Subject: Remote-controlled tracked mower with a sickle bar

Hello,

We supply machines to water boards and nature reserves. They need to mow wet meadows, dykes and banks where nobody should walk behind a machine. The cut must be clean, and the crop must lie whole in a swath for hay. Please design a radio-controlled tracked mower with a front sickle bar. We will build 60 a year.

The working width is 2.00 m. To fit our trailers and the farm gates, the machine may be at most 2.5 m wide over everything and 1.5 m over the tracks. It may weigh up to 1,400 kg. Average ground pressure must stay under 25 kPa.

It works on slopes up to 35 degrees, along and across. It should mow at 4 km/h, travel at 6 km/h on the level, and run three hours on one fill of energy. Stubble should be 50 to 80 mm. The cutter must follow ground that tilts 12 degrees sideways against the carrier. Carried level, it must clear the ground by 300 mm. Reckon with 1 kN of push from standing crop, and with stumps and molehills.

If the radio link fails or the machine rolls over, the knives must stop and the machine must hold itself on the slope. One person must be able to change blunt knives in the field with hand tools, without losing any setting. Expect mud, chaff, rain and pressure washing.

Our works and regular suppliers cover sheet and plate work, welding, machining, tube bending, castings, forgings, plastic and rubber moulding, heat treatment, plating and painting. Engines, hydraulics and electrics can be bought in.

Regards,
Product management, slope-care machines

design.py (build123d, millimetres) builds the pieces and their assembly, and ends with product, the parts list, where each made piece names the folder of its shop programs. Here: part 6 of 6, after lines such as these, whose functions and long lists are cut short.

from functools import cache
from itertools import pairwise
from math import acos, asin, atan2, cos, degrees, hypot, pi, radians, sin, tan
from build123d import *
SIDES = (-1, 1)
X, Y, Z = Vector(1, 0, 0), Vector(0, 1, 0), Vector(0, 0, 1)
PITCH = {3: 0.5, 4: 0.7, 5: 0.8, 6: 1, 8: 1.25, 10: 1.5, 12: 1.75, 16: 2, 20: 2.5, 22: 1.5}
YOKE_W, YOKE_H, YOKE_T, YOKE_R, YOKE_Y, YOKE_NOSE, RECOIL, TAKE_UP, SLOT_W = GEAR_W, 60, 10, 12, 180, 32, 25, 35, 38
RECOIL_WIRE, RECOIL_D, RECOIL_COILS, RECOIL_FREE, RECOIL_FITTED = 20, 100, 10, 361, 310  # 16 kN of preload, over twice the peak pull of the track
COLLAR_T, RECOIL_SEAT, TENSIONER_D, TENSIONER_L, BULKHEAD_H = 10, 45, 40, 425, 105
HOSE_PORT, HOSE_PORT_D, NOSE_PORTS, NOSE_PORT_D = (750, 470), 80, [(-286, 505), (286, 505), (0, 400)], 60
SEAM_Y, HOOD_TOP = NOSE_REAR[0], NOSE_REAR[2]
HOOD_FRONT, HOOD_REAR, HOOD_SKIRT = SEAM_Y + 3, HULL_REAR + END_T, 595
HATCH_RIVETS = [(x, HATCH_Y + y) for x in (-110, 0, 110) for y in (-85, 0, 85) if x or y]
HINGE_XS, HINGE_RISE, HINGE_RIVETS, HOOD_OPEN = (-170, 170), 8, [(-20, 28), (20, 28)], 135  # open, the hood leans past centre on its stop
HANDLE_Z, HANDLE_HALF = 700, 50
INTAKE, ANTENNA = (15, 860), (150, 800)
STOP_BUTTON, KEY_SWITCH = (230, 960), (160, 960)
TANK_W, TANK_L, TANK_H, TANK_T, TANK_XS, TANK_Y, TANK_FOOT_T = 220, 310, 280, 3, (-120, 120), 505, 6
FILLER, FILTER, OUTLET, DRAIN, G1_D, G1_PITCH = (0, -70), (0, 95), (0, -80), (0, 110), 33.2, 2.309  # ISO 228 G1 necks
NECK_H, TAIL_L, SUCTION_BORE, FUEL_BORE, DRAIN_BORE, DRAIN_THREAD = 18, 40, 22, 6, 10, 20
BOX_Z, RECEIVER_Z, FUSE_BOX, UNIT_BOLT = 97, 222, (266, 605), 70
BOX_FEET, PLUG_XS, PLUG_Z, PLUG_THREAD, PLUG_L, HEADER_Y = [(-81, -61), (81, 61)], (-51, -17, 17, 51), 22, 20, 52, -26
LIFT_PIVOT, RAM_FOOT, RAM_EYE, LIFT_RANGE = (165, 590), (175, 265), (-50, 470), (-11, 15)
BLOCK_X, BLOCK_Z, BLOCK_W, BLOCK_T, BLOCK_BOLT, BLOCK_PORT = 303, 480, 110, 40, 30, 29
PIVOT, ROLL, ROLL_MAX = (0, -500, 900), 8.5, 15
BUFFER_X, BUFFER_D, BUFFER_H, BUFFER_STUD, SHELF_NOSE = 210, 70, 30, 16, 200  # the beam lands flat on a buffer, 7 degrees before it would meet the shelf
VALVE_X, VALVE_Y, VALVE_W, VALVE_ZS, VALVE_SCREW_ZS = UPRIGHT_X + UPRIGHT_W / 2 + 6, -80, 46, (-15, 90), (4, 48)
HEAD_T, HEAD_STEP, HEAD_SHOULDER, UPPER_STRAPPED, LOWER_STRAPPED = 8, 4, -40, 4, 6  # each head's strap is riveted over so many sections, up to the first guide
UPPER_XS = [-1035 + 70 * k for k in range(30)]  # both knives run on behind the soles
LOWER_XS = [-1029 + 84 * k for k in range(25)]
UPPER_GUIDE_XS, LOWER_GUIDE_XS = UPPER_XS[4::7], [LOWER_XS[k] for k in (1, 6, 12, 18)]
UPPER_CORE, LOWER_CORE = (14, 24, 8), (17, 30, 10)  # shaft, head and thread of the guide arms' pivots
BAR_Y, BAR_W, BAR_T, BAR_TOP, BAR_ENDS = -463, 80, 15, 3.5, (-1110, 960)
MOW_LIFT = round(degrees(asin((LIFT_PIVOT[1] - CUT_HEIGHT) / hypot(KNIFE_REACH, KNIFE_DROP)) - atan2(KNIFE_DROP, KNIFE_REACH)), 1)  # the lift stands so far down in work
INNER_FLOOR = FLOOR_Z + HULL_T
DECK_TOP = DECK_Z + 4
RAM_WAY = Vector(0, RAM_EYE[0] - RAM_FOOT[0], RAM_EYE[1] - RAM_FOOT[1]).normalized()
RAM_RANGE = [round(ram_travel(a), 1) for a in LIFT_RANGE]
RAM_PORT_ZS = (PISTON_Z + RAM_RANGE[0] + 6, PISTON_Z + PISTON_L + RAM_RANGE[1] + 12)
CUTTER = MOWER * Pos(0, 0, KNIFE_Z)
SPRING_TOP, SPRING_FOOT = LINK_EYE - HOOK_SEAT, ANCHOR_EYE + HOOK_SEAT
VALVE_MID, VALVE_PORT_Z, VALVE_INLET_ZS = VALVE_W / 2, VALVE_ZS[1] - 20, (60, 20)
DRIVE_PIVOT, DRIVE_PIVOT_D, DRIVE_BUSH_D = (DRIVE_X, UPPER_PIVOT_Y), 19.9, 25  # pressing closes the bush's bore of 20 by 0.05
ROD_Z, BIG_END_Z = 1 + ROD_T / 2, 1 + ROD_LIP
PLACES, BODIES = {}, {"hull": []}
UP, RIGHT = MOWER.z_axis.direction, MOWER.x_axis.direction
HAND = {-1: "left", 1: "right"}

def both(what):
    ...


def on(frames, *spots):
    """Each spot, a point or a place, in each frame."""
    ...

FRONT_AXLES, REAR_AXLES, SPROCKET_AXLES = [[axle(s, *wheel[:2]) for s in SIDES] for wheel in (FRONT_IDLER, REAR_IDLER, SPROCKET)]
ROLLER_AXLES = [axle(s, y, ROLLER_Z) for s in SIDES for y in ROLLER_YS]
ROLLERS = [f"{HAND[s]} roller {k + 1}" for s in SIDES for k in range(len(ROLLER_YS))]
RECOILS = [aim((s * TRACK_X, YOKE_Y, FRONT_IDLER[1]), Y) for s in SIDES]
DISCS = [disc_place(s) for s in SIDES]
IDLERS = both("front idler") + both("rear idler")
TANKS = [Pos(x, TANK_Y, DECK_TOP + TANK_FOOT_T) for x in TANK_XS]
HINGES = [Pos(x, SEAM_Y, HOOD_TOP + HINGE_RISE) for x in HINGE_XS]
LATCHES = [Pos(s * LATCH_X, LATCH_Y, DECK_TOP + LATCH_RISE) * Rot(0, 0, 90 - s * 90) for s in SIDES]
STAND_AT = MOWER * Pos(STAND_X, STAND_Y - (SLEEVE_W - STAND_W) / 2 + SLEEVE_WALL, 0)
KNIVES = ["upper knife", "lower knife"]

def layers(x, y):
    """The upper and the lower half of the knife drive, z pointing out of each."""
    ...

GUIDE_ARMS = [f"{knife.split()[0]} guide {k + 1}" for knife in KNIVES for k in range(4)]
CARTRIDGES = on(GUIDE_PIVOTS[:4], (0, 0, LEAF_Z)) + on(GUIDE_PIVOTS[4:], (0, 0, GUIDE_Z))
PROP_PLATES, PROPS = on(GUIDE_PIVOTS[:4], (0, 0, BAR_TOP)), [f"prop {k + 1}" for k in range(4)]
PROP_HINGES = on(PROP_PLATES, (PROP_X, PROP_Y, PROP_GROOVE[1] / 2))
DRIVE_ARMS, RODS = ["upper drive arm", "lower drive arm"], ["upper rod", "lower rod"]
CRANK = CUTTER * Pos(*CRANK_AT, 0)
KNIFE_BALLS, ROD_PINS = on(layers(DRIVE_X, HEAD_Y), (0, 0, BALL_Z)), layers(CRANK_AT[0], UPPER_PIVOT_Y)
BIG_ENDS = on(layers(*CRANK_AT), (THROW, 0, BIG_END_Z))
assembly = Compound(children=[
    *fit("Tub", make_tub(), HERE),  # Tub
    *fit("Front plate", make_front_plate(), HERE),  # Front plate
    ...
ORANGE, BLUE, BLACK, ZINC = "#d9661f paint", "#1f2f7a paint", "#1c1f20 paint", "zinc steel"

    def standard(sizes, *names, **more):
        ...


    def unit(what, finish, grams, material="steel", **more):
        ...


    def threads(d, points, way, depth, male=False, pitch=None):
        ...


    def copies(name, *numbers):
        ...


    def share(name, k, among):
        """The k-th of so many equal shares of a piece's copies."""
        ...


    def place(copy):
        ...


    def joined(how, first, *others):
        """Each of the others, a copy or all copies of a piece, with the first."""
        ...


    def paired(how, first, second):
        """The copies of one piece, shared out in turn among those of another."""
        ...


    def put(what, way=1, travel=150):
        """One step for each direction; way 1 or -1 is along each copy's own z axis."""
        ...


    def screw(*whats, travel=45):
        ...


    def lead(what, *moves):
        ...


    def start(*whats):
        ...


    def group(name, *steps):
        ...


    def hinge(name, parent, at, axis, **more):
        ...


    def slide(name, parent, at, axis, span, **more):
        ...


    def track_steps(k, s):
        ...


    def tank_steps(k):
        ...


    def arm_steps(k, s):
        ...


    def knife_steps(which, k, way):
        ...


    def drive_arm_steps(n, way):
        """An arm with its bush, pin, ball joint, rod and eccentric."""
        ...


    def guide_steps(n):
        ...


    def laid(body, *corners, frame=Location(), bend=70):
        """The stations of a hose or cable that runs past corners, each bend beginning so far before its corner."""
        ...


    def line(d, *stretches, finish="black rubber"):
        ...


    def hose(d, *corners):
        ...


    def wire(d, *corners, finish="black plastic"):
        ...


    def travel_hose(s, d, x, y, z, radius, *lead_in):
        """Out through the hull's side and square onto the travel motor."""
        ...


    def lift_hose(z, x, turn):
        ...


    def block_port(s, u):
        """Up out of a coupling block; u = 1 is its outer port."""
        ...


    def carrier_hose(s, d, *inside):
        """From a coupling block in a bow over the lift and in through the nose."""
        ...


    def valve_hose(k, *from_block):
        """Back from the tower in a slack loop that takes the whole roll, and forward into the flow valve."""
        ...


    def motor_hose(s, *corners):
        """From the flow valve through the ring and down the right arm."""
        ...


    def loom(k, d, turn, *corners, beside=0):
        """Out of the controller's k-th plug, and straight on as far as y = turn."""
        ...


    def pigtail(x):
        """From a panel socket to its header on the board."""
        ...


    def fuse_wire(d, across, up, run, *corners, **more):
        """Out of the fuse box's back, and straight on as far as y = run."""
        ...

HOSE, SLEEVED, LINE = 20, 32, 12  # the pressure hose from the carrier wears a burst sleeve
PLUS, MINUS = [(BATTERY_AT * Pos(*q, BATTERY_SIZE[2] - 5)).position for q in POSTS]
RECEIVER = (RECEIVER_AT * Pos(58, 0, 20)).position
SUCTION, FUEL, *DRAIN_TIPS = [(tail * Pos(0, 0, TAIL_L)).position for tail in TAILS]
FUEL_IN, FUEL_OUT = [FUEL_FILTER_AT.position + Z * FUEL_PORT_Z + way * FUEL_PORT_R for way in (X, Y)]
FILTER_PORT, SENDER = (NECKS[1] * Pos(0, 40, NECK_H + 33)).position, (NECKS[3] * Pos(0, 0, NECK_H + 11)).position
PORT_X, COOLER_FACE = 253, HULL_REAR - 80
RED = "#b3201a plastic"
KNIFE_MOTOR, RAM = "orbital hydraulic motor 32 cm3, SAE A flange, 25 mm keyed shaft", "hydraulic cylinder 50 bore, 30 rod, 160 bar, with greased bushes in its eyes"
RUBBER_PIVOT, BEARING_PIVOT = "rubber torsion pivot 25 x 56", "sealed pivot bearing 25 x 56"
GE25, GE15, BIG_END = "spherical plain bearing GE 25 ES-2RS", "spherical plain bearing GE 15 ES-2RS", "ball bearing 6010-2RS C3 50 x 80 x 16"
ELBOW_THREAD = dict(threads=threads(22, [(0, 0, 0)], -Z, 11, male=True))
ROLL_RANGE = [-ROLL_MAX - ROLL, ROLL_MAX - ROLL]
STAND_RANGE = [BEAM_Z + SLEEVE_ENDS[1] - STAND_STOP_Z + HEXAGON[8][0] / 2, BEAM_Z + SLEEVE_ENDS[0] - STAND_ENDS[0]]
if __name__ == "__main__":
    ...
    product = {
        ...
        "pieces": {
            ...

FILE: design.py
            "Handle": unit("bow handle 100, tapped M6", "black plastic", 40, "PA6", threads=threads(6, [(s * HANDLE_HALF, 0, 0) for s in SIDES], Z, 14)),
            "Spring clip": unit("spring cotter clip DIN 11024, 4 mm wire", ZINC, 13, "spring steel", flexible=True),
            "Ringed clip": unit("spring cotter clip DIN 11024, 4 mm wire, with pull ring", ZINC, 15, "spring steel", flexible=True),
            "Lift cylinder": unit(RAM, BLACK, 2900),
            "Lift cylinder rod": unit(RAM, "chrome", 1800),
            "Coupling block": unit("hydraulic multi-coupling block, three flat-face couplings and a spare port", ZINC, 3500,
                                   threads=threads(10, [(s * BLOCK_BOLT, 0, 0) for s in SIDES], -Y, 22) + threads(22, [(BLOCK_PORT, -BLOCK_T, BLOCK_PORT)], Y, 14)),
            "Coupler": unit("flat-face coupling DN10, M22 x 1.5", ZINC, 110, **ELBOW_THREAD),
            "Roll buffer": unit("rubber buffer 70 x 30, M10", "black rubber", 220, "rubber", threads=threads(10, [(0, 0, 0)], -Z, BUFFER_STUD, male=True)),
            "Pendulum bearing inner ring": unit(GE25, "steel", 78),
            "Pendulum bearing outer ring": unit(GE25, "steel", 42),
            "Ball joint inner ring": unit(GE15, "steel", 14),
            "Ball joint outer ring": unit(GE15, "steel", 11),
            "Big end outer ring": unit(BIG_END, "steel", 160),
            "Big end inner ring": unit(BIG_END, "steel", 100),
            "Small end bearing": unit("sealed needle roller bearing RNA 4902-2RS 20 x 28 x 13", "steel", 23),
            "Rubber pivot sleeve": unit(RUBBER_PIVOT, ZINC, 90),
            "Rubber pivot core": unit(RUBBER_PIVOT, ZINC, 75, threads=threads(UPPER_CORE[2], [(0, 0, 0)], -Z, 18)),
            "Pivot bearing sleeve": unit(BEARING_PIVOT, "blackened steel", 100),
            "Pivot bearing core": unit(BEARING_PIVOT, "blackened steel", 110, threads=threads(LOWER_CORE[2], [(0, 0, 0)], -Z, 18)),
            "Flow valve": unit("flow limiter 30 l/min with relief valve 140 bar", ZINC, 1900,
                               threads=threads(22, [(VALVE_MID, -26, VALVE_PORT_Z)], Y, 16) + threads(22, [(VALVE_MID, 0, VALVE_ZS[0])], Z, 12)),
            "Feed elbow": unit("hose end DN12 with adjustable elbow, M22 x 1.5", ZINC, 330, **ELBOW_THREAD),
            "Return elbow": unit("hose end DN12 with check valve and 90 degree bend, M22 x 1.5", ZINC, 520, **ELBOW_THREAD),
            "Knife motor": unit(KNIFE_MOTOR, BLACK, 5100, "cast iron"),
            "Knife motor shaft": unit(KNIFE_MOTOR, "steel", 400),
            **{name: unit("grease nipple DIN 71412 A M6", ZINC, 3, threads=threads(6, [(0, 0, 0)], -Z, 5.5, male=True)) for name in ("Grease nipple", "Lift nipple", "Eye nipple", "Idler nipple")},
            "Stand screw": unit("tommy screw DIN 6304 M12", ZINC, 95, threads=threads(12, [(0, 0, 0)], Z, 34, male=True)),
            "Nose grommet": unit("push-in grommet for a 60 hole", "black rubber", 12, "rubber"),
            "Side grommet": unit("push-in grommet for an 80 hole", "black rubber", 14, "rubber"),
            "Intake grommet": unit("push-in grommet for a 100 hole", "black rubber", 14, "rubber"),
            "Stand plug": unit("ribbed tube plug 40 x 40", "black plastic", 12, "LDPE"),  # its ribs are drawn as pressed in
            "Eccentric key": unit("parallel key DIN 6885 A 8 x 7 x 40", "steel", 17),
            "Coupling key": unit("parallel key DIN 6885 A 8 x 7 x 22", "steel", 9),
            "Disc washer": unit("large washer ISO 7093 M12", ZINC, 22),
            **{name: unit("countersunk rivet DIN 661 5 x 14, as set", "blackened steel", 3, set=True) for name in ("Upper rivet", "Lower rivet")},
            "Head rivet": unit("countersunk rivet DIN 661 5 x 22, as set", "blackened steel", 4, set=True),
            "Big end circlip": unit("circlip DIN 472 80 x 2.5", "blackened steel", 22, "spring steel", flexible=True),
            "Eccentric circlip": unit("circlip DIN 471 50 x 2", "blackened steel", 10, "spring steel", flexible=True),
            **{name: unit("circlip DIN 472 52 x 2", "blackened steel", 9, "spring steel", flexible=True) for name in ("Hub circlip", "Housing circlip")},
            **{name: unit("circlip DIN 471 25 x 1.2", "blackened steel", 2, "spring steel", flexible=True) for name in ("Pin circlip", "Crank circlip")},
            **{f"{where} bearing {ring} ring": unit("ball bearing 6205-2RS 25 x 52 x 15", "steel", grams) for where in ("Hub", "Crank") for ring, grams in (("outer", 85), ("inner", 45))},
            # Screws in tapped holes are set with medium thread lock, but for the knife pin and the lock screw, which are drawn daily. The arm bolts clamp across the beam and take 70 N m, the U-bolts 35, the cheek and foot screws 90.
            # Of class 10.9 are the sprocket screws (120 N m, on bare faces), the tie bolt (90 N m), the guide bolts (65 N m) and the rod pin screws (50 N m).
            **standard("ISO4017 M6x16", "Strap bolt", "Tank bolt", "Filter bolt"),
            **standard("ISO4017 M8x25", "Cooler bolt", "Valve bank bolt"),
            **standard("ISO4017 M8x50", "Stand bolt"),
            **standard("ISO4017 M8x80", "Flow valve bolt"),
            **standard("ISO4017 M10x20", "Guide bolt", "Bar plate bolt"),
            **standard("ISO4017 M10x25", "Engine bolt", "Crank bolt"),
            **standard("ISO4017 M10x30", "Block bolt", "Skid bolt"),
            **standard("ISO4017 M12x25", "Frame bolt", "Tensioner bolt", "Disc bolt"),
            **standard("ISO4017 M12x30", "Axle bolt", "Idler bolt"),
            **standard("ISO4017 M12x40", "Pivot plate bolt"),
            **standard("ISO4017 M12x70", "Tie bolt"),
            **standard("ISO4017 M12x130", "Spring bolt"),
            **standard("ISO4017 M16x45", "Hitch bolt"),
            **standard("ISO4017 M16x150", "Arm bolt"),
            **standard("ISO4762 M3x6", "Board screw"),
            **standard("ISO4762 M4x12", "Lid screw"),
            **standard("ISO4762 M6x50", "Tray screw"),
            **standard("ISO4762 M6x16", "Pin screw"),
            **standard("ISO4762 M8x20", "Exhaust screw"),
            **standard("ISO4762 M8x35", "Clamp screw"),
            **standard("ISO4762 M10x16", "Hoop screw"),
            **standard("ISO4762 M10x20", "Disc hub screw"),
            **standard("ISO4762 M10x25", "Retainer screw"),
            **standard("ISO4762 M10x30", "Idler screw"),
            **standard("ISO4762 M10x40", "Holder screw"),
            **standard("ISO4762 M12x25", "Knife pin", "Short foot screw"),
            **standard("ISO4762 M12x30", "Travel motor screw", "Knife motor screw"),
            **standard("ISO4762 M12x35", "Pump screw"),
            **standard("ISO4762 M12x40", "Sprocket screw"),
            **standard("ISO4762 M12x50", "Bar screw"),
            **standard("ISO4762 M12x90", "Cheek screw"),
            **standard("ISO4762 M12x100", "Foot screw"),
            **standard("ISO7380 M6x10", "Hood screw", "Cover screw"),
            **standard("ISO7380 M6x12", "Latch screw", "Unit screw", "Handle screw", "Guard screw"),
            **standard("ISO7380 M6x16", "Top buffer screw"),
            **standard("ISO7380 M8x12", "Hatch screw"),
            **standard("ISO7380 M8x16", "Deck screw"),
            **standard("ISO7380 M8x20", "Guide screw"),
            **standard("ISO7380 M8x30", "Strip screw", "Housing screw"),
            **standard("ISO10642 M8x20", "Sole screw"),
            **standard("ISO10642 M10x20", "Rod pin screw"),
            **standard("CLINCH M6", "Deck nut", "Tray nut", "Cover nut"),
            **standard("ISO7040 M6", "Top buffer nut"),
            **standard("ISO7040 M8", "Stand nut", "Strip nut", "Flow valve nut"),
            **standard("ISO7040 M12", "Antenna nut", "Pivot plate nut", "U-bolt nut", "Spring nut"),
            **standard("ISO7040 M16", "Arm nut", "Hitch nut"),
            **standard("ISO7040 M20", "Pivot nut"),
            **standard("ISO7089 M8", "Strip washer"),
            **standard("ISO7089 M16", "Arm washer"),
            **standard("ISO7089 M20", "Pivot washer"),
            **standard("RIVET 4x4", "Vent rivet", set=True),
            **standard("RIVET 5x5", "Top bar rivet", "Keeper rivet"),
            **standard("RIVET 5x6", "Hinge rivet"),
        },
        "bodies": BODIES,
        "joins": [
            # MAG fillet welds; the exhaust and the tanks are TIG welded
            *joined("weld", "Tub-1", "Front plate", "Nose rib", "Rear plate", "Cross tube", "Engine bracket", "Hoop pad", "Deck lug"),
            *paired("weld", copies("Cross flange", 1, 3, 2, 4), "Cross tube"),
            *joined("weld", "Front plate-1", "Nose rib", "Lift lug", "Ram foot lug"),
            *joined("weld", "Deck-1", "Deck bearer", "Tray"),
            *(join for plate in ("Inner frame plate", "Outer frame plate") for piece in ("Bulkhead", "Frame cover") for join in paired("weld", piece, plate)),
            *(join for piece in ("Tank cover", "Tank side", "Tank baffle", "Tank foot", copies("Tank neck", 5, 6), copies("Tank neck", 7, 8)) for join in paired("weld", piece, "Tank shell")),
            *(join for piece in ("Tank side", copies("Tank neck", 1, 2, 3, 4), copies("Tank neck", 9, 10)) for join in paired("weld", piece, "Tank cover")),
            *paired("weld", "Tank baffle", copies("Tank side", 1, 3)),
            *joined("weld", "Engine hood-1", "Rear grille"),
            *joined("weld", "Nose hood-1", "Nose panel"),
            *joined("weld", "Exhaust stack-1", "Exhaust flange", "Shield tab"),
            *joined("weld", "Heat shield-1", "Shield tab"),
            *joined("weld", "Hoop-1", "Hoop foot", "Hoop cap"),
            *joined("weld", "Hitch plate-1", "Lift arm", "Block rib", "Hitch stud-1", "Hitch stud-2"),
            *paired("weld", copies("Lift arm", 1, 3, 2, 4), "Lift wrap"),
            *joined("weld", "Lift tube-1", "Lift arm-1", "Lift arm-2", "Ram eye lug"),
            *joined("weld", "Adapter plate-1", "Tower cheek", "Tower foot"),
            *(join for piece in ("Cheek boss", copies("Hitch stud", 3, 4)) for join in paired("weld", piece, "Tower cheek")),
            *joined("weld", "Shelf-1", "Tower cheek", "Tower", "Tower rib", "Spring anchor", "Buffer seat"),
            *joined("weld", "Tower-1", "Tower rib", "Tower cap", "Tower stiffener"),
            *joined("weld", "Tower stiffener-1", "Tower rib"),
            *joined("weld", "Pivot plate-1", "Pivot boss"),
            *joined("weld", "Pendulum legs-1", "Pendulum housing", "Saddle", "Pendulum gusset"),
            *joined("weld", "Saddle-1", "Pendulum gusset"),
            *joined("weld", "Beam-1", "Beam cap", "Arm flange-3", "Arm flange-4", "Upright", "Tie rib"),
            *joined("weld", "Tie plate-1", "Tie rib"),
            *joined("weld", "Upright-1", "Upright cap", "Valve bracket"),
            *joined("weld", "Upright cap-1", "Lamp plate"),
            *joined("weld", "Sleeve pad-1", "Arm flange-4", "Stand sleeve"),
            *joined("weld", "Stand sleeve-1", "Clamp boss"),
            *joined("weld", "Stand-1", "Stand foot"),
            *(join for n, hand in ((1, "Left"), (2, "Right")) for join in (
                *joined("weld", f"{hand} arm shell-1", f"Arm flange-{n}", f"{hand} arm pan", f"Leg-{n}"),
                *joined("weld", f"{hand} arm pan-1", f"Arm flange-{n}", f"Leg-{n}", f"Arm eye-{n}"),
                *joined("weld", f"Leg-{n}", f"Leg cap-{n}", f"Leg foot-{n}", f"Disc bracket-{n}"))),
            *joined("weld", "Right arm shell-1", "Hose ring"),
            *paired("weld", "Skid block", "Skid"),
            *paired("press", "Hub bearing outer ring", "Hub"),
            *paired("press", "Idler bearing outer ring", "Idler hub"),
            *paired("press", "Idler seal", "Idler hub"),
            *paired("press", "Lift bush", "Lift arm"),
            *(join for piece in ("Drive bush", "Rod pin", "Ball joint outer ring") for join in paired("press", piece, ["Upper drive arm-1", "Lower drive arm-1"])),
            *joined("press", "Ball spacer-1", "Ball joint inner ring-1"),
            *paired("press", "Small end bearing", "Rod"),
            *paired("press", "Big end outer ring", "Rod"),
            *paired("press", "Big end inner ring", "Eccentric"),
            *joined("press", "Crankshaft-1", "Crank bearing inner ring"),
            *joined("press", "Pendulum housing-1", "Pendulum bearing outer ring"),
            *joined("press", "Stand-1", "Stand plug"),
            *joined("press", "Deck-1", "Deck nut"),
            *joined("press", "Tray-1", "Tray nut"),
            *joined("press", "Engine hood-1", "Cover nut"),
            *joined("snap", "Front plate-1", "Nose grommet"),
            *joined("snap", "Tub-1", "Side grommet"),
            *joined("snap", "Engine hood-1", "Intake grommet"),
            *paired("press", "Guide bush", copies("Upper guide arm") + copies("Lower guide arm")),
            *paired("press", "Carrier stud", copies("Upper section", *(UPPER_XS.index(x) + 1 for x in UPPER_GUIDE_XS)) + copies("Lower section", *(LOWER_XS.index(x) + 1 for x in LOWER_GUIDE_XS))),
            *paired("clamp", copies("Rubber pivot sleeve") + copies("Pivot bearing sleeve"), "Guide holder"),
            *joined("clamp", "Air filter-1", "Pre-cleaner"),
            *joined("clamp", "Battery-1", "Main fuse"),
            *paired("clamp", copies("Ringed clip") + copies("Spring clip"), "Hitch stud"),
            *paired("snap", "Hub circlip", "Hub"),
            *paired("snap", "Pin circlip", copies("Lift pin") + copies("Ram pin")),
            *paired("snap", "Housing circlip", "Crank housing"),
            *paired("snap", "Crank circlip", "Crankshaft"),
            *paired("snap", "Big end circlip", "Rod"),
            *paired("snap", "Eccentric circlip", "Eccentric"),
            *paired("stake", "Upper rivet", copies("Upper section")[:-UPPER_STRAPPED]),
            *paired("stake", "Head rivet", copies("Upper section")[-UPPER_STRAPPED:] + copies("Lower section")[-LOWER_STRAPPED:]),
            *paired("stake", "Lower rivet", copies("Lower section")[:-LOWER_STRAPPED]),
            *paired("stake", copies("Vent rivet")[:len(HATCH_RIVETS)], "Roof vent"),
        ],
        "joints": [
            *(hinge(name, "hull", at, X) for name, at in zip(both("sprocket") + IDLERS[2:] + ROLLERS, SPROCKET_AXLES + REAR_AXLES + ROLLER_AXLES)),
            # The yoke's range is its recoil; the tensioner's stroke, which takes up the track, is drawn as set
            *(slide(name, "hull", at, Y, [0, RECOIL]) for name, at in zip(both("yoke"), FRONT_AXLES)),
            *(hinge(name, yoke, at, X) for name, yoke, at in zip(IDLERS, both("yoke"), FRONT_AXLES)),
            *(hinge(name, "hull", at, Y * s, range=[0, 90], holds_by=[f"Latch-{k + 1}", f"Latch keeper-{k + 1}"]) for k, (name, at, s) in enumerate(zip(both("latch"), LATCHES, SIDES))),
            hinge("nose", "hull", HINGES[0], -X, range=[0, HOOD_OPEN], after=dict.fromkeys(both("latch"), 90), holds_by=["Hinge base-1", "Hinge leaf-1"]),
            hinge("lift", "hull", (0, *LIFT_PIVOT), -X, range=list(LIFT_RANGE)),
            hinge("lift cylinder", "hull", (0, *RAM_FOOT), X),
            slide("lift rod", "lift cylinder", (0, *RAM_EYE), RAM_WAY, RAM_RANGE),
            # The slide strips and the tie leave the spherical bearing 0.3 degrees of yaw and pitch; only its roll is listed
            {**hinge("pendulum", "lift", PIVOT, Y, range=ROLL_RANGE, after={"lift": 12}, holds_by="load"), "moves": "mower"},
            *(hinge(name, "mower", at, at.z_axis.direction) for name, at in zip(both("disc"), DISCS)),
            {**hinge("stand screw", "mower", place("Stand screw-1"), Y, range=[0, 4320], comes_out=True), "type": "screw", "pitch": PITCH[12]},
            slide("stand", "mower", STAND_AT, UP, STAND_RANGE, after={"lift": 12, "stand screw": 360}, holds_by=["Stand screw-1", "Stand-1"]),
            hinge("crank", "mower", CRANK, UP),
            *(hinge(name, "crank", at, UP) for name, at in zip(RODS, BIG_ENDS)),
            *(hinge(name, "mower", at, UP) for name, at in zip(DRIVE_ARMS, layers(*DRIVE_PIVOT))),
            *(hinge(name, arm, at, UP) for name, arm, at in zip(KNIVES, DRIVE_ARMS, KNIFE_BALLS)),
            *(hinge(name, "mower", at, UP) for name, at in zip(GUIDE_ARMS, CARTRIDGES)),
            *(hinge(name, "mower", at, -Y, slack=True) for name, at in zip(PROPS, PROP_HINGES)),
        ],
        "loops": [
            {"between": ["lift rod", "lift"], "at": [0, *RAM_EYE], "axis": list(X)},
            *({"between": [rod, arm], "at": list(at.position), "axis": list(UP)} for rod, arm, at in zip(RODS, DRIVE_ARMS, on(ROD_PINS, (0, 0, ROD_Z)))),
            *({"between": [arm, KNIVES[k // 4]], "at": list((at * Pos(0, 0, 6)).position), "axis": list(UP)} for k, (arm, at) in enumerate(zip(GUIDE_ARMS, PLACES["Carrier stud"]))),
        ],
        "couples": [
            {"follows": follower, "drive": f"{HAND[s]} sprocket", "between": [wheel, f"Sprocket-{k + 1}"], "belt": f"Track-{k + 1}"}
            for k, s in enumerate(SIDES)
            for follower, wheel in zip([IDLERS[k], IDLERS[k + 2], *ROLLERS[4 * k:4 * k + 4]], [f"Front idler-{k + 1}", f"Rear idler-{k + 1}", *share("Roller", k, 2)])
        ],
        "stops": [
            *({"joint": yoke, "at": 0, "between": [f"Tensioner nut-{k + 1}", f"Bulkhead-{2 * k + 1}"]} for k, yoke in enumerate(both("yoke"))),
            *({"joint": yoke, "at": RECOIL, "between": [f"Tensioner-{k + 1}", f"Bulkhead-{2 * k + 1}"]} for k, yoke in enumerate(both("yoke"))),
            {"joint": "pendulum", "at": ROLL_RANGE[0], "between": ["Beam-1", "Roll buffer-1"]},
            {"joint": "pendulum", "at": ROLL_RANGE[1], "between": ["Beam-1", "Roll buffer-2"]},
            {"joint": "stand", "at": STAND_RANGE[0], "between": ["Stand bolt-1", "Stand sleeve-1"]},
            {"joint": "stand", "at": STAND_RANGE[1], "between": ["Stand foot-1", "Stand sleeve-1"]},
            {"joint": "nose", "at": HOOD_OPEN, "between": ["Hinge leaf-1", "Hinge base-1"]},
        ],
        "springs": [
            *({"copy": f"Recoil spring-{k + 1}", "from": [yoke, list((at * Pos(0, 0, RECOIL_SEAT)).position)], "to": ["hull", list((at * Pos(0, 0, RECOIL_SEAT + RECOIL_FITTED)).position)]}
              for k, (yoke, at) in enumerate(zip(both("yoke"), RECOILS))),
            {"copy": "Balance spring-1", "from": ["lift", list(SPRING_FOOT)], "to": ["mower", list(SPRING_TOP)]},
        ],
        # Oil: tank > tool pump > valve bank > left block > flow valve > knife motor > flow valve > right block > cooler > filter > tank, 30 l/min at 140 bar.
        #   The pump's second section feeds the lift cylinder, the brakes and the charge port of the travel pump, which has a closed loop to each travel motor.
        #   The travel motors' cases drain into the pump's. That drain and the valve bank's tank line go through the cooler too, so all oil is cooled, knives on or off.
        #   Diesel runs through the filter and water separator to the injection pump, and back through the sender's head. Each tank drains through a hose to a valve in the hull's floor.
        # Supply: 12 V 60 Ah battery and 40 A alternator; starter 200 A by the red and black 25 mm2 cables; all else through the 50 A main fuse and the fuse box, 15 A.
        #   The key switch works the main relay, the receiver the glow relay (25 A) and the starter relay. The controller makes 5 V 0.2 A for its processor, CAN and sensors.
        # Stop chain: key switch > stop button > the receiver's two safety relays, which drop on radio stop, loss of signal or roll-over > stop relay > STOP rail, 12 V 13 A.
        #   That rail feeds the fuel solenoid, the throttle and all coils: without it, and without the processor, the engine stops, the pumps centre and the brakes close.
        #   A high-side switch passes it on to the coils only while a motion is ordered; between motions the controller tests them for a leak to the hull.
        # Socket 1: both supplies, the receiver's CAN line and the fuel level, all by way of the fuse box.
        # Socket 2: engine speed, oil pressure and temperature to the processor's inputs; fuel solenoid and throttle, 1.2 A each, on low-side MOSFETs.
        # Socket 3: lift, lower (both for float), tool and brake coils, 1.2 A each, on low-side MOSFETs.
        # Socket 4: the four pump coils, 1.2 A each, on low-side MOSFETs; each pump's current is held by way of a shunt.
        # A loom of several cores is drawn as one cable, and hose ends and plugs inside the carrier are left out
        "cables": [
            line(32, laid("hull", SUCTION, (SUCTION.X, SUCTION.Y, 325), (13, 568, 325), (13, 568, 447.5), bend=100)),
            hose(HOSE, (-10, 460, 520), (-70, 326, 500)),
            hose(LINE, (-10, 460, 475), (-62, 326, 455)),
            hose(LINE, (-165, 326, 445), (-165, 675, 445), (-63, 675, 445)),
            hose(16, (-195, 326, 500), (-195, 450, 500), (-305, 650, 530), (-305, 1250, 530), (-PORT_X, 1380, 530), (-PORT_X, COOLER_FACE, 530)),
            *(travel_hose(s, HOSE, x, y, z, 67, (s * 63, y, z)) for s in SIDES for x, y, z in ((428, 732, 482), (402, 768, 478))),
            *(travel_hose(s, 10, 382, 772, 452, 52, (s * 63, 772, 452)) for s in SIDES),
            travel_hose(-1, 10, 369, 750, 441, 52, (-210, 326, 441), (-210, 750, 441)),
            travel_hose(1, 10, 369, 750, 441, 52, (-70, 326, 410), (-70, 385, 410), (95, 420, 410), (95, 750, 441)),
            hose(16, (0, 708, 570), (0, 708, 670), (-180, 810, 650), (-305, 920, 570), (-305, 1250, 570), (-PORT_X, 1380, 570), (-PORT_X, COOLER_FACE, 570)),
            lift_hose(RAM_PORT_ZS[0], -4, 280),
            lift_hose(RAM_PORT_ZS[1], 14, 305),
            carrier_hose(-1, SLEEVED, (NOSE_PORTS[0][0], 290, NOSE_PORTS[0][1]), (-220, 314, NOSE_PORTS[0][1])),
            carrier_hose(1, HOSE, (NOSE_PORTS[1][0], 560, NOSE_PORTS[1][1]), (286, 740, 570), (286, 1280, 570), (PORT_X, 1400, 570), (PORT_X, COOLER_FACE, 570)),
            hose(HOSE, (PORT_X, COOLER_FACE, 915), (PORT_X, 1380, 915), (270, 1200, 950), (270, 745, 960), (FILTER_PORT.X, 745, FILTER_PORT.Z), FILTER_PORT),
            valve_hose(0, block_port(-1, -1), (-281, -290, 700), (-130, -225, 735), (230, -235, 760), (255, -150, 760)),
            valve_hose(1, block_port(1, -1), (281, -308, 720), (275, -200, 720)),
            motor_hose(-1, (590, -140, 22), (700, -140, -64), (805, -228, -120), (890, -272, -135), (1003, -268, -192)),
            motor_hose(1, (617, -80, -137), (670, -90, -137), (750, -180, -130), (850, -305, -150), (1015, -328, -195)),
            hose(13, FUEL, FUEL - Z * 60, (200, 690, 536), (228, FUEL_IN.Y, 575), FUEL_IN + X * 50, FUEL_IN),
            hose(13, FUEL_OUT, FUEL_OUT + Y * 50, (215, 880, 585), (243, 1165, 595), (185, 1165, 595)),
            *(hose(18, tip, (tip.X, tip.Y, INNER_FLOOR + TAIL_L)) for tip in DRAIN_TIPS),
            hose(8, (185, 1130, 625), (222, 1130, 625), (200, 715, 625), (200, 715, SENDER.Z), (200, SENDER.Y, SENDER.Z), SENDER + X * 25),
            hose(28, (105, 1335, 800), (PORT_X, 1335, 860), (PORT_X, COOLER_FACE, 860)),
            hose(28, (-120, 1290, 490), (-PORT_X, 1290, 485), (-PORT_X, COOLER_FACE, 485)),
            wire(10, PLUS - Y * 16, (PLUS.X, 1440, 408), (-165, 1380, 415), (-160, 1100, 415), (-160, 1100, 515), finish=RED),
            wire(10, MINUS - Y * 9, (MINUS.X, 1440, 408), (MINUS.X, 1410, 460), (MINUS.X, 1360, 460)),
            wire(6, (200, 1260, 700), (200, 1215, 700), (306, 1215, 680), (308, 1260, 500), (308, 1455, 428), (-175, 1455, 428), PLUS + (-85, -8, 8), PLUS + (-45, -8, 8), finish=RED),
            fuse_wire(6, 22, 12, 730, (319, 800, 620), (319, 900, 470), (319, 1540, 440), (-190, 1540, 440), PLUS + (-100, 6, -6), PLUS + (-45, 6, -6), finish=RED),
            fuse_wire(6, 10, 12, 745, (308, 830, 620), (308, 930, 480), (309, 1200, 415), (309, MINUS.Y, 408), MINUS + X * 9),
            fuse_wire(8, 18, 42, 760, (300, 765, 900), (300, 800, 985), (230, 1400, 1000), (STOP_BUTTON[0], 1480, STOP_BUTTON[1]), (STOP_BUTTON[0], HOOD_REAR - 30, STOP_BUTTON[1])),
            wire(5, (STOP_BUTTON[0] - 11, HOOD_REAR - 20, STOP_BUTTON[1]), (KEY_SWITCH[0] + 11, HOOD_REAR - 20, KEY_SWITCH[1])),
            fuse_wire(8, -18, 14, 800, (120, 840, 690), (-160, 850, 690), (-175, 1000, 650), (-160, 1000, 605)),
            fuse_wire(6, -4, 12, 790, (262, 850, 622), (262, 1100, 622), (240, 1100, 838), (92, 1100, 838), finish=RED),
            fuse_wire(6, -20, 44, 735, (246, 735, 830), (-150, 762, 830), (RECEIVER.X, 762, 830), RECEIVER + (0, 50, -10), RECEIVER - Z * 10),
            loom(0, 8, 770, (266, 770, 793), (266, 770, 680), (266, FUSE_BOX[1] + 58, 680)),
            loom(1, 6, 810, (-80, 850, 755), (-80, 950, 755), beside=-3.2),
            loom(1, 6, 785, (-200, 790, 740), (222, 800, 740), (222, 1110, 740), (222, 1150, 695), (185, 1150, 695), beside=3.2),
            wire(5, (185, 1178, 680), (212, 1178, 680), (212, 1205, 575), (212, 1280, 575), (170, 1280, 575)),
            loom(2, 8, 772, (-272, 772, 560), (-260, 480, 372), (-199, 400, 372), (-199, 311, 372)),
            loom(3, 8, 742, (-272, 742, 605), (-150, 700, 585), (-85, 700, 585)),
            *map(pigtail, PLUG_XS),
            wire(4, RECEIVER + Z * 15, (RECEIVER.X, 720, RECEIVER.Z + 15), (-235, 770, 1010), (*ANTENNA, 1010), (*ANTENNA, HOOD_TOP - 16)),
            wire(5, SENDER + Y * 25, SENDER + Y * 55, (250, 655, 945), (250, 645, DECK_TOP + 55)),
        ],
        "rolls": {"along": list(-Y), "wheels": [[name, f"Sprocket-{k + 1}"] for k, name in enumerate(both("sprocket"))]},
        "drives": [
            *({"joint": name, "by": [f"Travel motor-{k + 1}", f"Travel motor hub-{k + 1}"], "rated": 900, "peak": 1300, "speed": 650, "brake": True} for k, name in enumerate(both("sprocket"))),
            # The lift's brake is the load-holding valve in the valve bank
            {"joint": "lift", "by": ["Lift cylinder-1", "Lift cylinder rod-1"], "rated": 6500, "peak": 7200, "speed": 6, "brake": True},
            {"joint": "crank", "by": ["Knife motor-1", "Knife motor shaft-1"], "rated": 50, "peak": 60, "speed": 5400},
        ],
        "tools": [{"on": "Bar-1", "at": list((CUTTER * Pos(0, BAR_Y, BAR_TOP)).position), "payload_kg": 10}],  # cut crop that lies on the bar
        "order": [
            *start("Tub"), *put("Cross tube", X, 850), *put("Cross flange"), *put("Hoop pad"), *put("Engine bracket", Z, 320), *put("Front plate", -Y), *put("Nose rib", Z), *put("Rear plate", Y), *put("Deck lug", Z, 30),
            *put("Lift lug", -Y), *put("Ram foot lug", -Y), *screw("Nose grommet", "Side grommet", "Drain valve", travel=20),
            *(step for k, s in enumerate(SIDES) for step in (*track_steps(k, s), *put(f"@{HAND[s]} track unit", X * s, 200), *screw(share("Frame bolt", k, 2), travel=30))),
            *put("Battery cradle", Z, 450), *lead("Valve bank", Y * 100, Z * 320), *screw("Valve bank bolt"), *screw("Engine mount"), *put("Cooler", Z, 550), *screw("Cooler bolt"),
            *group("power pack", start("Engine", "Engine fan", "Air filter", "Muffler"), put("Travel pump", -Y), screw(copies("Pump screw", 1, 2)), put("Tool pump", -Y), screw(copies("Pump screw", 3, 4))),
            *lead("@power pack", Y * -30, Z * 620), *screw("Engine bolt"),
            *lead("Battery", Z * 14, Y * 220), *lead("Battery strap", Z * 18, Y * 160), *screw("Strap bolt"), *put("Main fuse", Z, 18), *put("Rear hatch", Y, 30), *screw("Hatch screw"),
            *group("deck", start("Deck"), put("Deck bearer", -Z), put("Tray", Z), screw("Deck nut", "Tray nut", travel=10),
                   group("controller", start("Controller box"), screw("Panel socket"), put("Controller board", -X, 50), screw("Board screw"), put("Lid seal", -X, 30), put("Controller lid", -X, 30), screw("Lid screw")),
                   put("@controller", -X), screw("Tray screw", travel=60), put("Receiver", -X), put("Fuse box", Z), screw("Unit screw")),
            *put("@deck", Z), *screw("Deck screw"), *screw("Loom plug", travel=15), *lead("Fuel filter", Z * 130, Y * -250), *screw("Filter bolt"),
            *(step for k in range(2) for step in (*tank_steps(k), *put(f"@tank {k + 1}", Z))), *screw("Tank bolt", "Filler cap"), *screw("Return filter", "Fuel sender", travel=290),
            *group("hoods", start("Engine hood"), put("Rear grille", Y), put("Top bar", Z), screw("Top bar rivet"), put("Top buffer", -Y, 20), screw("Top buffer screw", "Top buffer nut"),
                   screw("Cover nut", "Intake grommet", "Antenna", "Antenna nut", "Stop button", "Key switch", "Panel nut"),
                   group("nose hood", start("Nose hood"), put("Nose panel", Y, 450), put("Nose grille", -Y, 60), put("Roof vent", 1, 30), put("Flank strip", -1, 20), screw("Vent rivet", "Handle", "Handle screw"),
                         *[put(f"Latch keeper-{k + 1}", X * s, 30) for k, s in enumerate(SIDES)], screw("Keeper rivet")),
                   put("@nose hood", -Y), *[put([f"Hinge base-{n}", f"Hinge leaf-{n}"], Z, 40) for n in (1, 2)], screw("Hinge rivet")),
            *put("@hoods", Z, 500), *screw("Hood screw"), *put("Pre-cleaner", Z, 70), *put("Side cover", 1, 30), *screw("Cover screw", travel=20),
            *(step for k, s in enumerate(SIDES) for step in put([f"Latch base-{k + 1}", f"Latch-{k + 1}"], X * s, 80)), *screw("Latch screw", travel=20),
            *group("exhaust", start("Exhaust stack"), put("Exhaust flange", X, 30), put(share("Shield tab", 0, 2), -X, 20), put(share("Shield tab", 1, 2), -Y, 20), put("Heat shield", -X, 80)), *put("@exhaust", -X), *screw("Exhaust screw", travel=80),
            *group("roll hoop", start("Hoop"), put("Hoop foot", -1, 30), put("Hoop cap", -1, 20)), *put("@roll hoop", Z, 700), *screw("Hoop screw", travel=25),
            *group("lift frame", start("Lift tube"), put("Ram eye lug", Y), *[put(f"Lift arm-{k + 1}", X * s) for k, s in enumerate(SIDES)], put("Hitch plate", -Y),
                   *[put(f"Lift arm-{k + 3}", X * s, 200) for k, s in enumerate(SIDES)], put("Lift wrap", Z), put("Block rib", -Y), put(copies("Hitch stud", 1, 2)), put("Lift bush", -1, 20), screw("Lift nipple")),
            *put(["Lift cylinder-1", "Lift cylinder rod-1"], -Y, 250), *put("Ram pin-1", 1, 80), *put("@lift frame", -Y, 500), *put("Lift pin", 1, 145), *put("Ram pin-2", 1, 75), *put("Pin circlip", -1, 12), *screw("Pin screw", travel=20),
            *put("Coupling block", -Y), *screw("Block bolt", "Coupler"),
            *group("adapter", start("Adapter plate"), put("Tower cheek", -Y), screw("Cheek boss", copies("Hitch stud", 3, 4)), put("Tower foot", -Y), put("Shelf", Z), put("Spring anchor", Z),
                   put("Tower", Z), put("Tower rib", Y), put("Tower stiffener", Y), put("Tower cap", Z), put("Buffer seat", Z),
                   group("pivot bracket", start("Pivot plate"), put("Pivot boss", -Y)), put("@pivot bracket", -Y), screw("Pivot plate bolt", "Pivot plate nut", "Roll buffer"), screw("Lock screw", travel=60),
                   put("Slide strip", -Y), screw("Strip washer", "Strip screw", "Strip nut", travel=28)),
            *put("@adapter", -Y), *screw("Hitch bolt", "Hitch nut", travel=50), *put("Ringed clip", -Z, 45), *put("Spring clip", -Z, 45),
            *group(
                "portal mower", start("Beam"), put("Beam cap"), put(copies("Arm flange", 3, 4), Y), put("Sleeve pad", Y), put("Stand sleeve", Y), put("Clamp boss", Y), put("Upright", UP), put("Valve bracket", RIGHT),
                put("Upright cap", UP), put("Lamp plate", Y), put("Tie rib", Y), put("Tie plate", Y),
                group("pendulum head", start("Saddle"), put("Pendulum legs", UP), put("Pendulum housing", UP), put("Pendulum gusset", -Y), screw("Grease nipple-1")),
                put("@pendulum head", UP), put("Spring post", Y), put("U-bolt", -1, 160), screw("U-bolt nut", travel=26),

                group("pendulum bearing", start("Pivot pin"), put(["Pendulum bearing inner ring-1", "Pendulum bearing outer ring-1"], Y, 195)),
                put("@pendulum bearing", Y, 60), put("Bearing retainer", Y, 175), screw("Retainer screw"),
                screw("Spring bolt", travel=140), screw("Spring spacer", travel=130), put("Spring link", Y, 30), screw("Spring nut"),
                *[arm_steps(k, s) + put(f"@{HAND[s]} arm", -Y) for k, s in enumerate(SIDES)], screw("Arm bolt", travel=160), screw("Arm washer", "Arm nut", travel=28),
                group("parking stand", start("Stand"), put("Stand foot", -UP)), put("@parking stand", -UP, 550), screw("Stand bolt", "Stand nut", "Stand plug", "Stand screw", travel=60),
                put("Flow valve", RIGHT, 40), screw("Flow valve bolt", travel=85), screw("Flow valve nut", "Feed elbow"), screw("Return elbow", travel=20),
                group(
                    "cutter", start("Bar"), put("Guide holder", -UP), put("Bar plate", UP), put("Arm prop", UP, 20), put("Prop plate", UP, 20), screw("Holder screw", "Bar plate bolt"),
                    *[put([f"{kind} sleeve-{n}", f"{kind} core-{n}"], UP, 70) for kind in ("Rubber pivot", "Pivot bearing") for n in range(1, 5)], screw("Clamp screw"),
                    *[group(f"skid {n}", start(f"Skid-{n}"), put(f"Skid block-{n}", UP)) + put(f"@skid {n}", -UP) for n in (1, 2, 3)], screw("Skid bolt"),
                    put("Drive riser", -UP), put("Drive base", -UP), screw("Bar screw", travel=60), put("Drive pivot", UP, 80), put("Drive pillar", UP, 80),
                    drive_arm_steps(2, -UP), put("@lower drive arm set", UP, 80),
                    *[guide_steps(n) for n in range(5, 9)], screw("Guide bolt"),
                    knife_steps("lower", 1, -UP), put("@lower knife", UP, 60), knife_steps("upper", 0, UP), put("@upper knife", UP, 60),
                    drive_arm_steps(1, UP), put("@upper drive arm set", UP, 80), screw("Knife pin"),
                    *[guide_steps(n) for n in range(1, 5)], put("Helper leaf", UP, 20), screw("Guide screw"),
                    group("crank unit", start("Crank housing"), screw("Grease nipple-2"), put("Drive cheek", -UP), screw("Housing screw"),
                          put(["Crank bearing outer ring-2", "Crank bearing inner ring-2"], -UP, 70), put("Outer spacer", -UP, 60), put("Inner spacer", -UP, 60),
                          put(["Crank bearing outer ring-1", "Crank bearing inner ring-1"], -UP, 40), put("Housing circlip", -UP, 20), put("Crankshaft", -UP, 100),
                          put("Crank circlip", UP, 80), put("Eccentric key", Y, 20), lead("Coupling key", Y * 6, UP * 80), put("Coupling", UP, 80)),
                    put("@crank unit", UP, 80), screw("Cheek screw", travel=100), screw("Crank washer", "Crank bolt"), put("Drive guard", Y, 400), put("Guard plate", 1, 60), screw("Guard screw", travel=20),
                    put(["Knife motor-1", "Knife motor shaft-1"], UP, 60), screw("Knife motor screw"),
                    put("Shoe riser", -UP), put("Shoe", -UP), put("Shoe pillar", UP)),
                lead("@cutter", UP * -400), lead(copies("Foot screw", 1, 2, 3, 4), UP * 105, Y * 450), screw(copies("Foot screw", 5, 6), travel=105), screw("Short foot screw"),
                put(["Left sole-1", "Right sole-1"], -UP, 300), screw("Sole screw"),
                *[lead(f"Disc-{k + 1}", at.z_axis.direction * -30, UP * 600) for k, at in enumerate(DISCS)], screw("Disc washer", copies("Disc bolt", 1, 3))),
            *put("@portal mower", -Y, 300), *screw("Pivot washer", "Pivot nut", travel=55),
            *group("tie", start("Tie bush"), put("Tie pad", -Y, 50)), *lead("@tie", Y * 150, Z * 450), *lead("Tie bolt", Y * 150, Z * 450), *put("Balance spring", Y, 60),
        ],
        "show": [
            {"move": {"lift": 10}, "seconds": 1},
            {"move": {"pendulum": -ROLL - 8}, "seconds": 1},
            {"move": {"pendulum": -ROLL}, "seconds": 0.5},
            {"move": {"lift": 0.1 - MOW_LIFT, "crank": -360}, "seconds": 1},
            {"move": {"roll": 700, "crank": -2520, "left disc": -170, "right disc": 170}, "seconds": 3, "steady": True},
        ],
        "spec": {
            "grams": 1230000,  # the mower's 230 kg and an estimate of 1,000 kg for the carrier
            "volts": 12,
            "use": "vehicle, outdoor",
            "work": [
                *({"drive": "crank", "by": "motor", "out": arm, "travel": 13.5, "newtons": 150000, "rated": 50000} for arm in DRIVE_ARMS),  # 900 N at each knife
                {"drive": "lift", "by": "fluid", "out": "lift", "travel": LIFT_RANGE[1] - LIFT_RANGE[0], "newtons": 500000, "rated": 6500000},  # wet crop on the bar
            ],
            "flows": [{"of": fluid, "bar": 0.1, "in": list((tank * Pos(*FILLER, TANK_H - 25)).position), "out": list(tail + Z * 5), "bore": bore - 1}
                      for fluid, tank, tail, bore in zip(("oil", "diesel"), TANKS, (SUCTION, FUEL), (SUCTION_BORE, FUEL_BORE))],
            "loads": [{"on": "Bar-1", "newtons": 1000, "way": list(Y)}],  # the push of standing crop
        },
    }
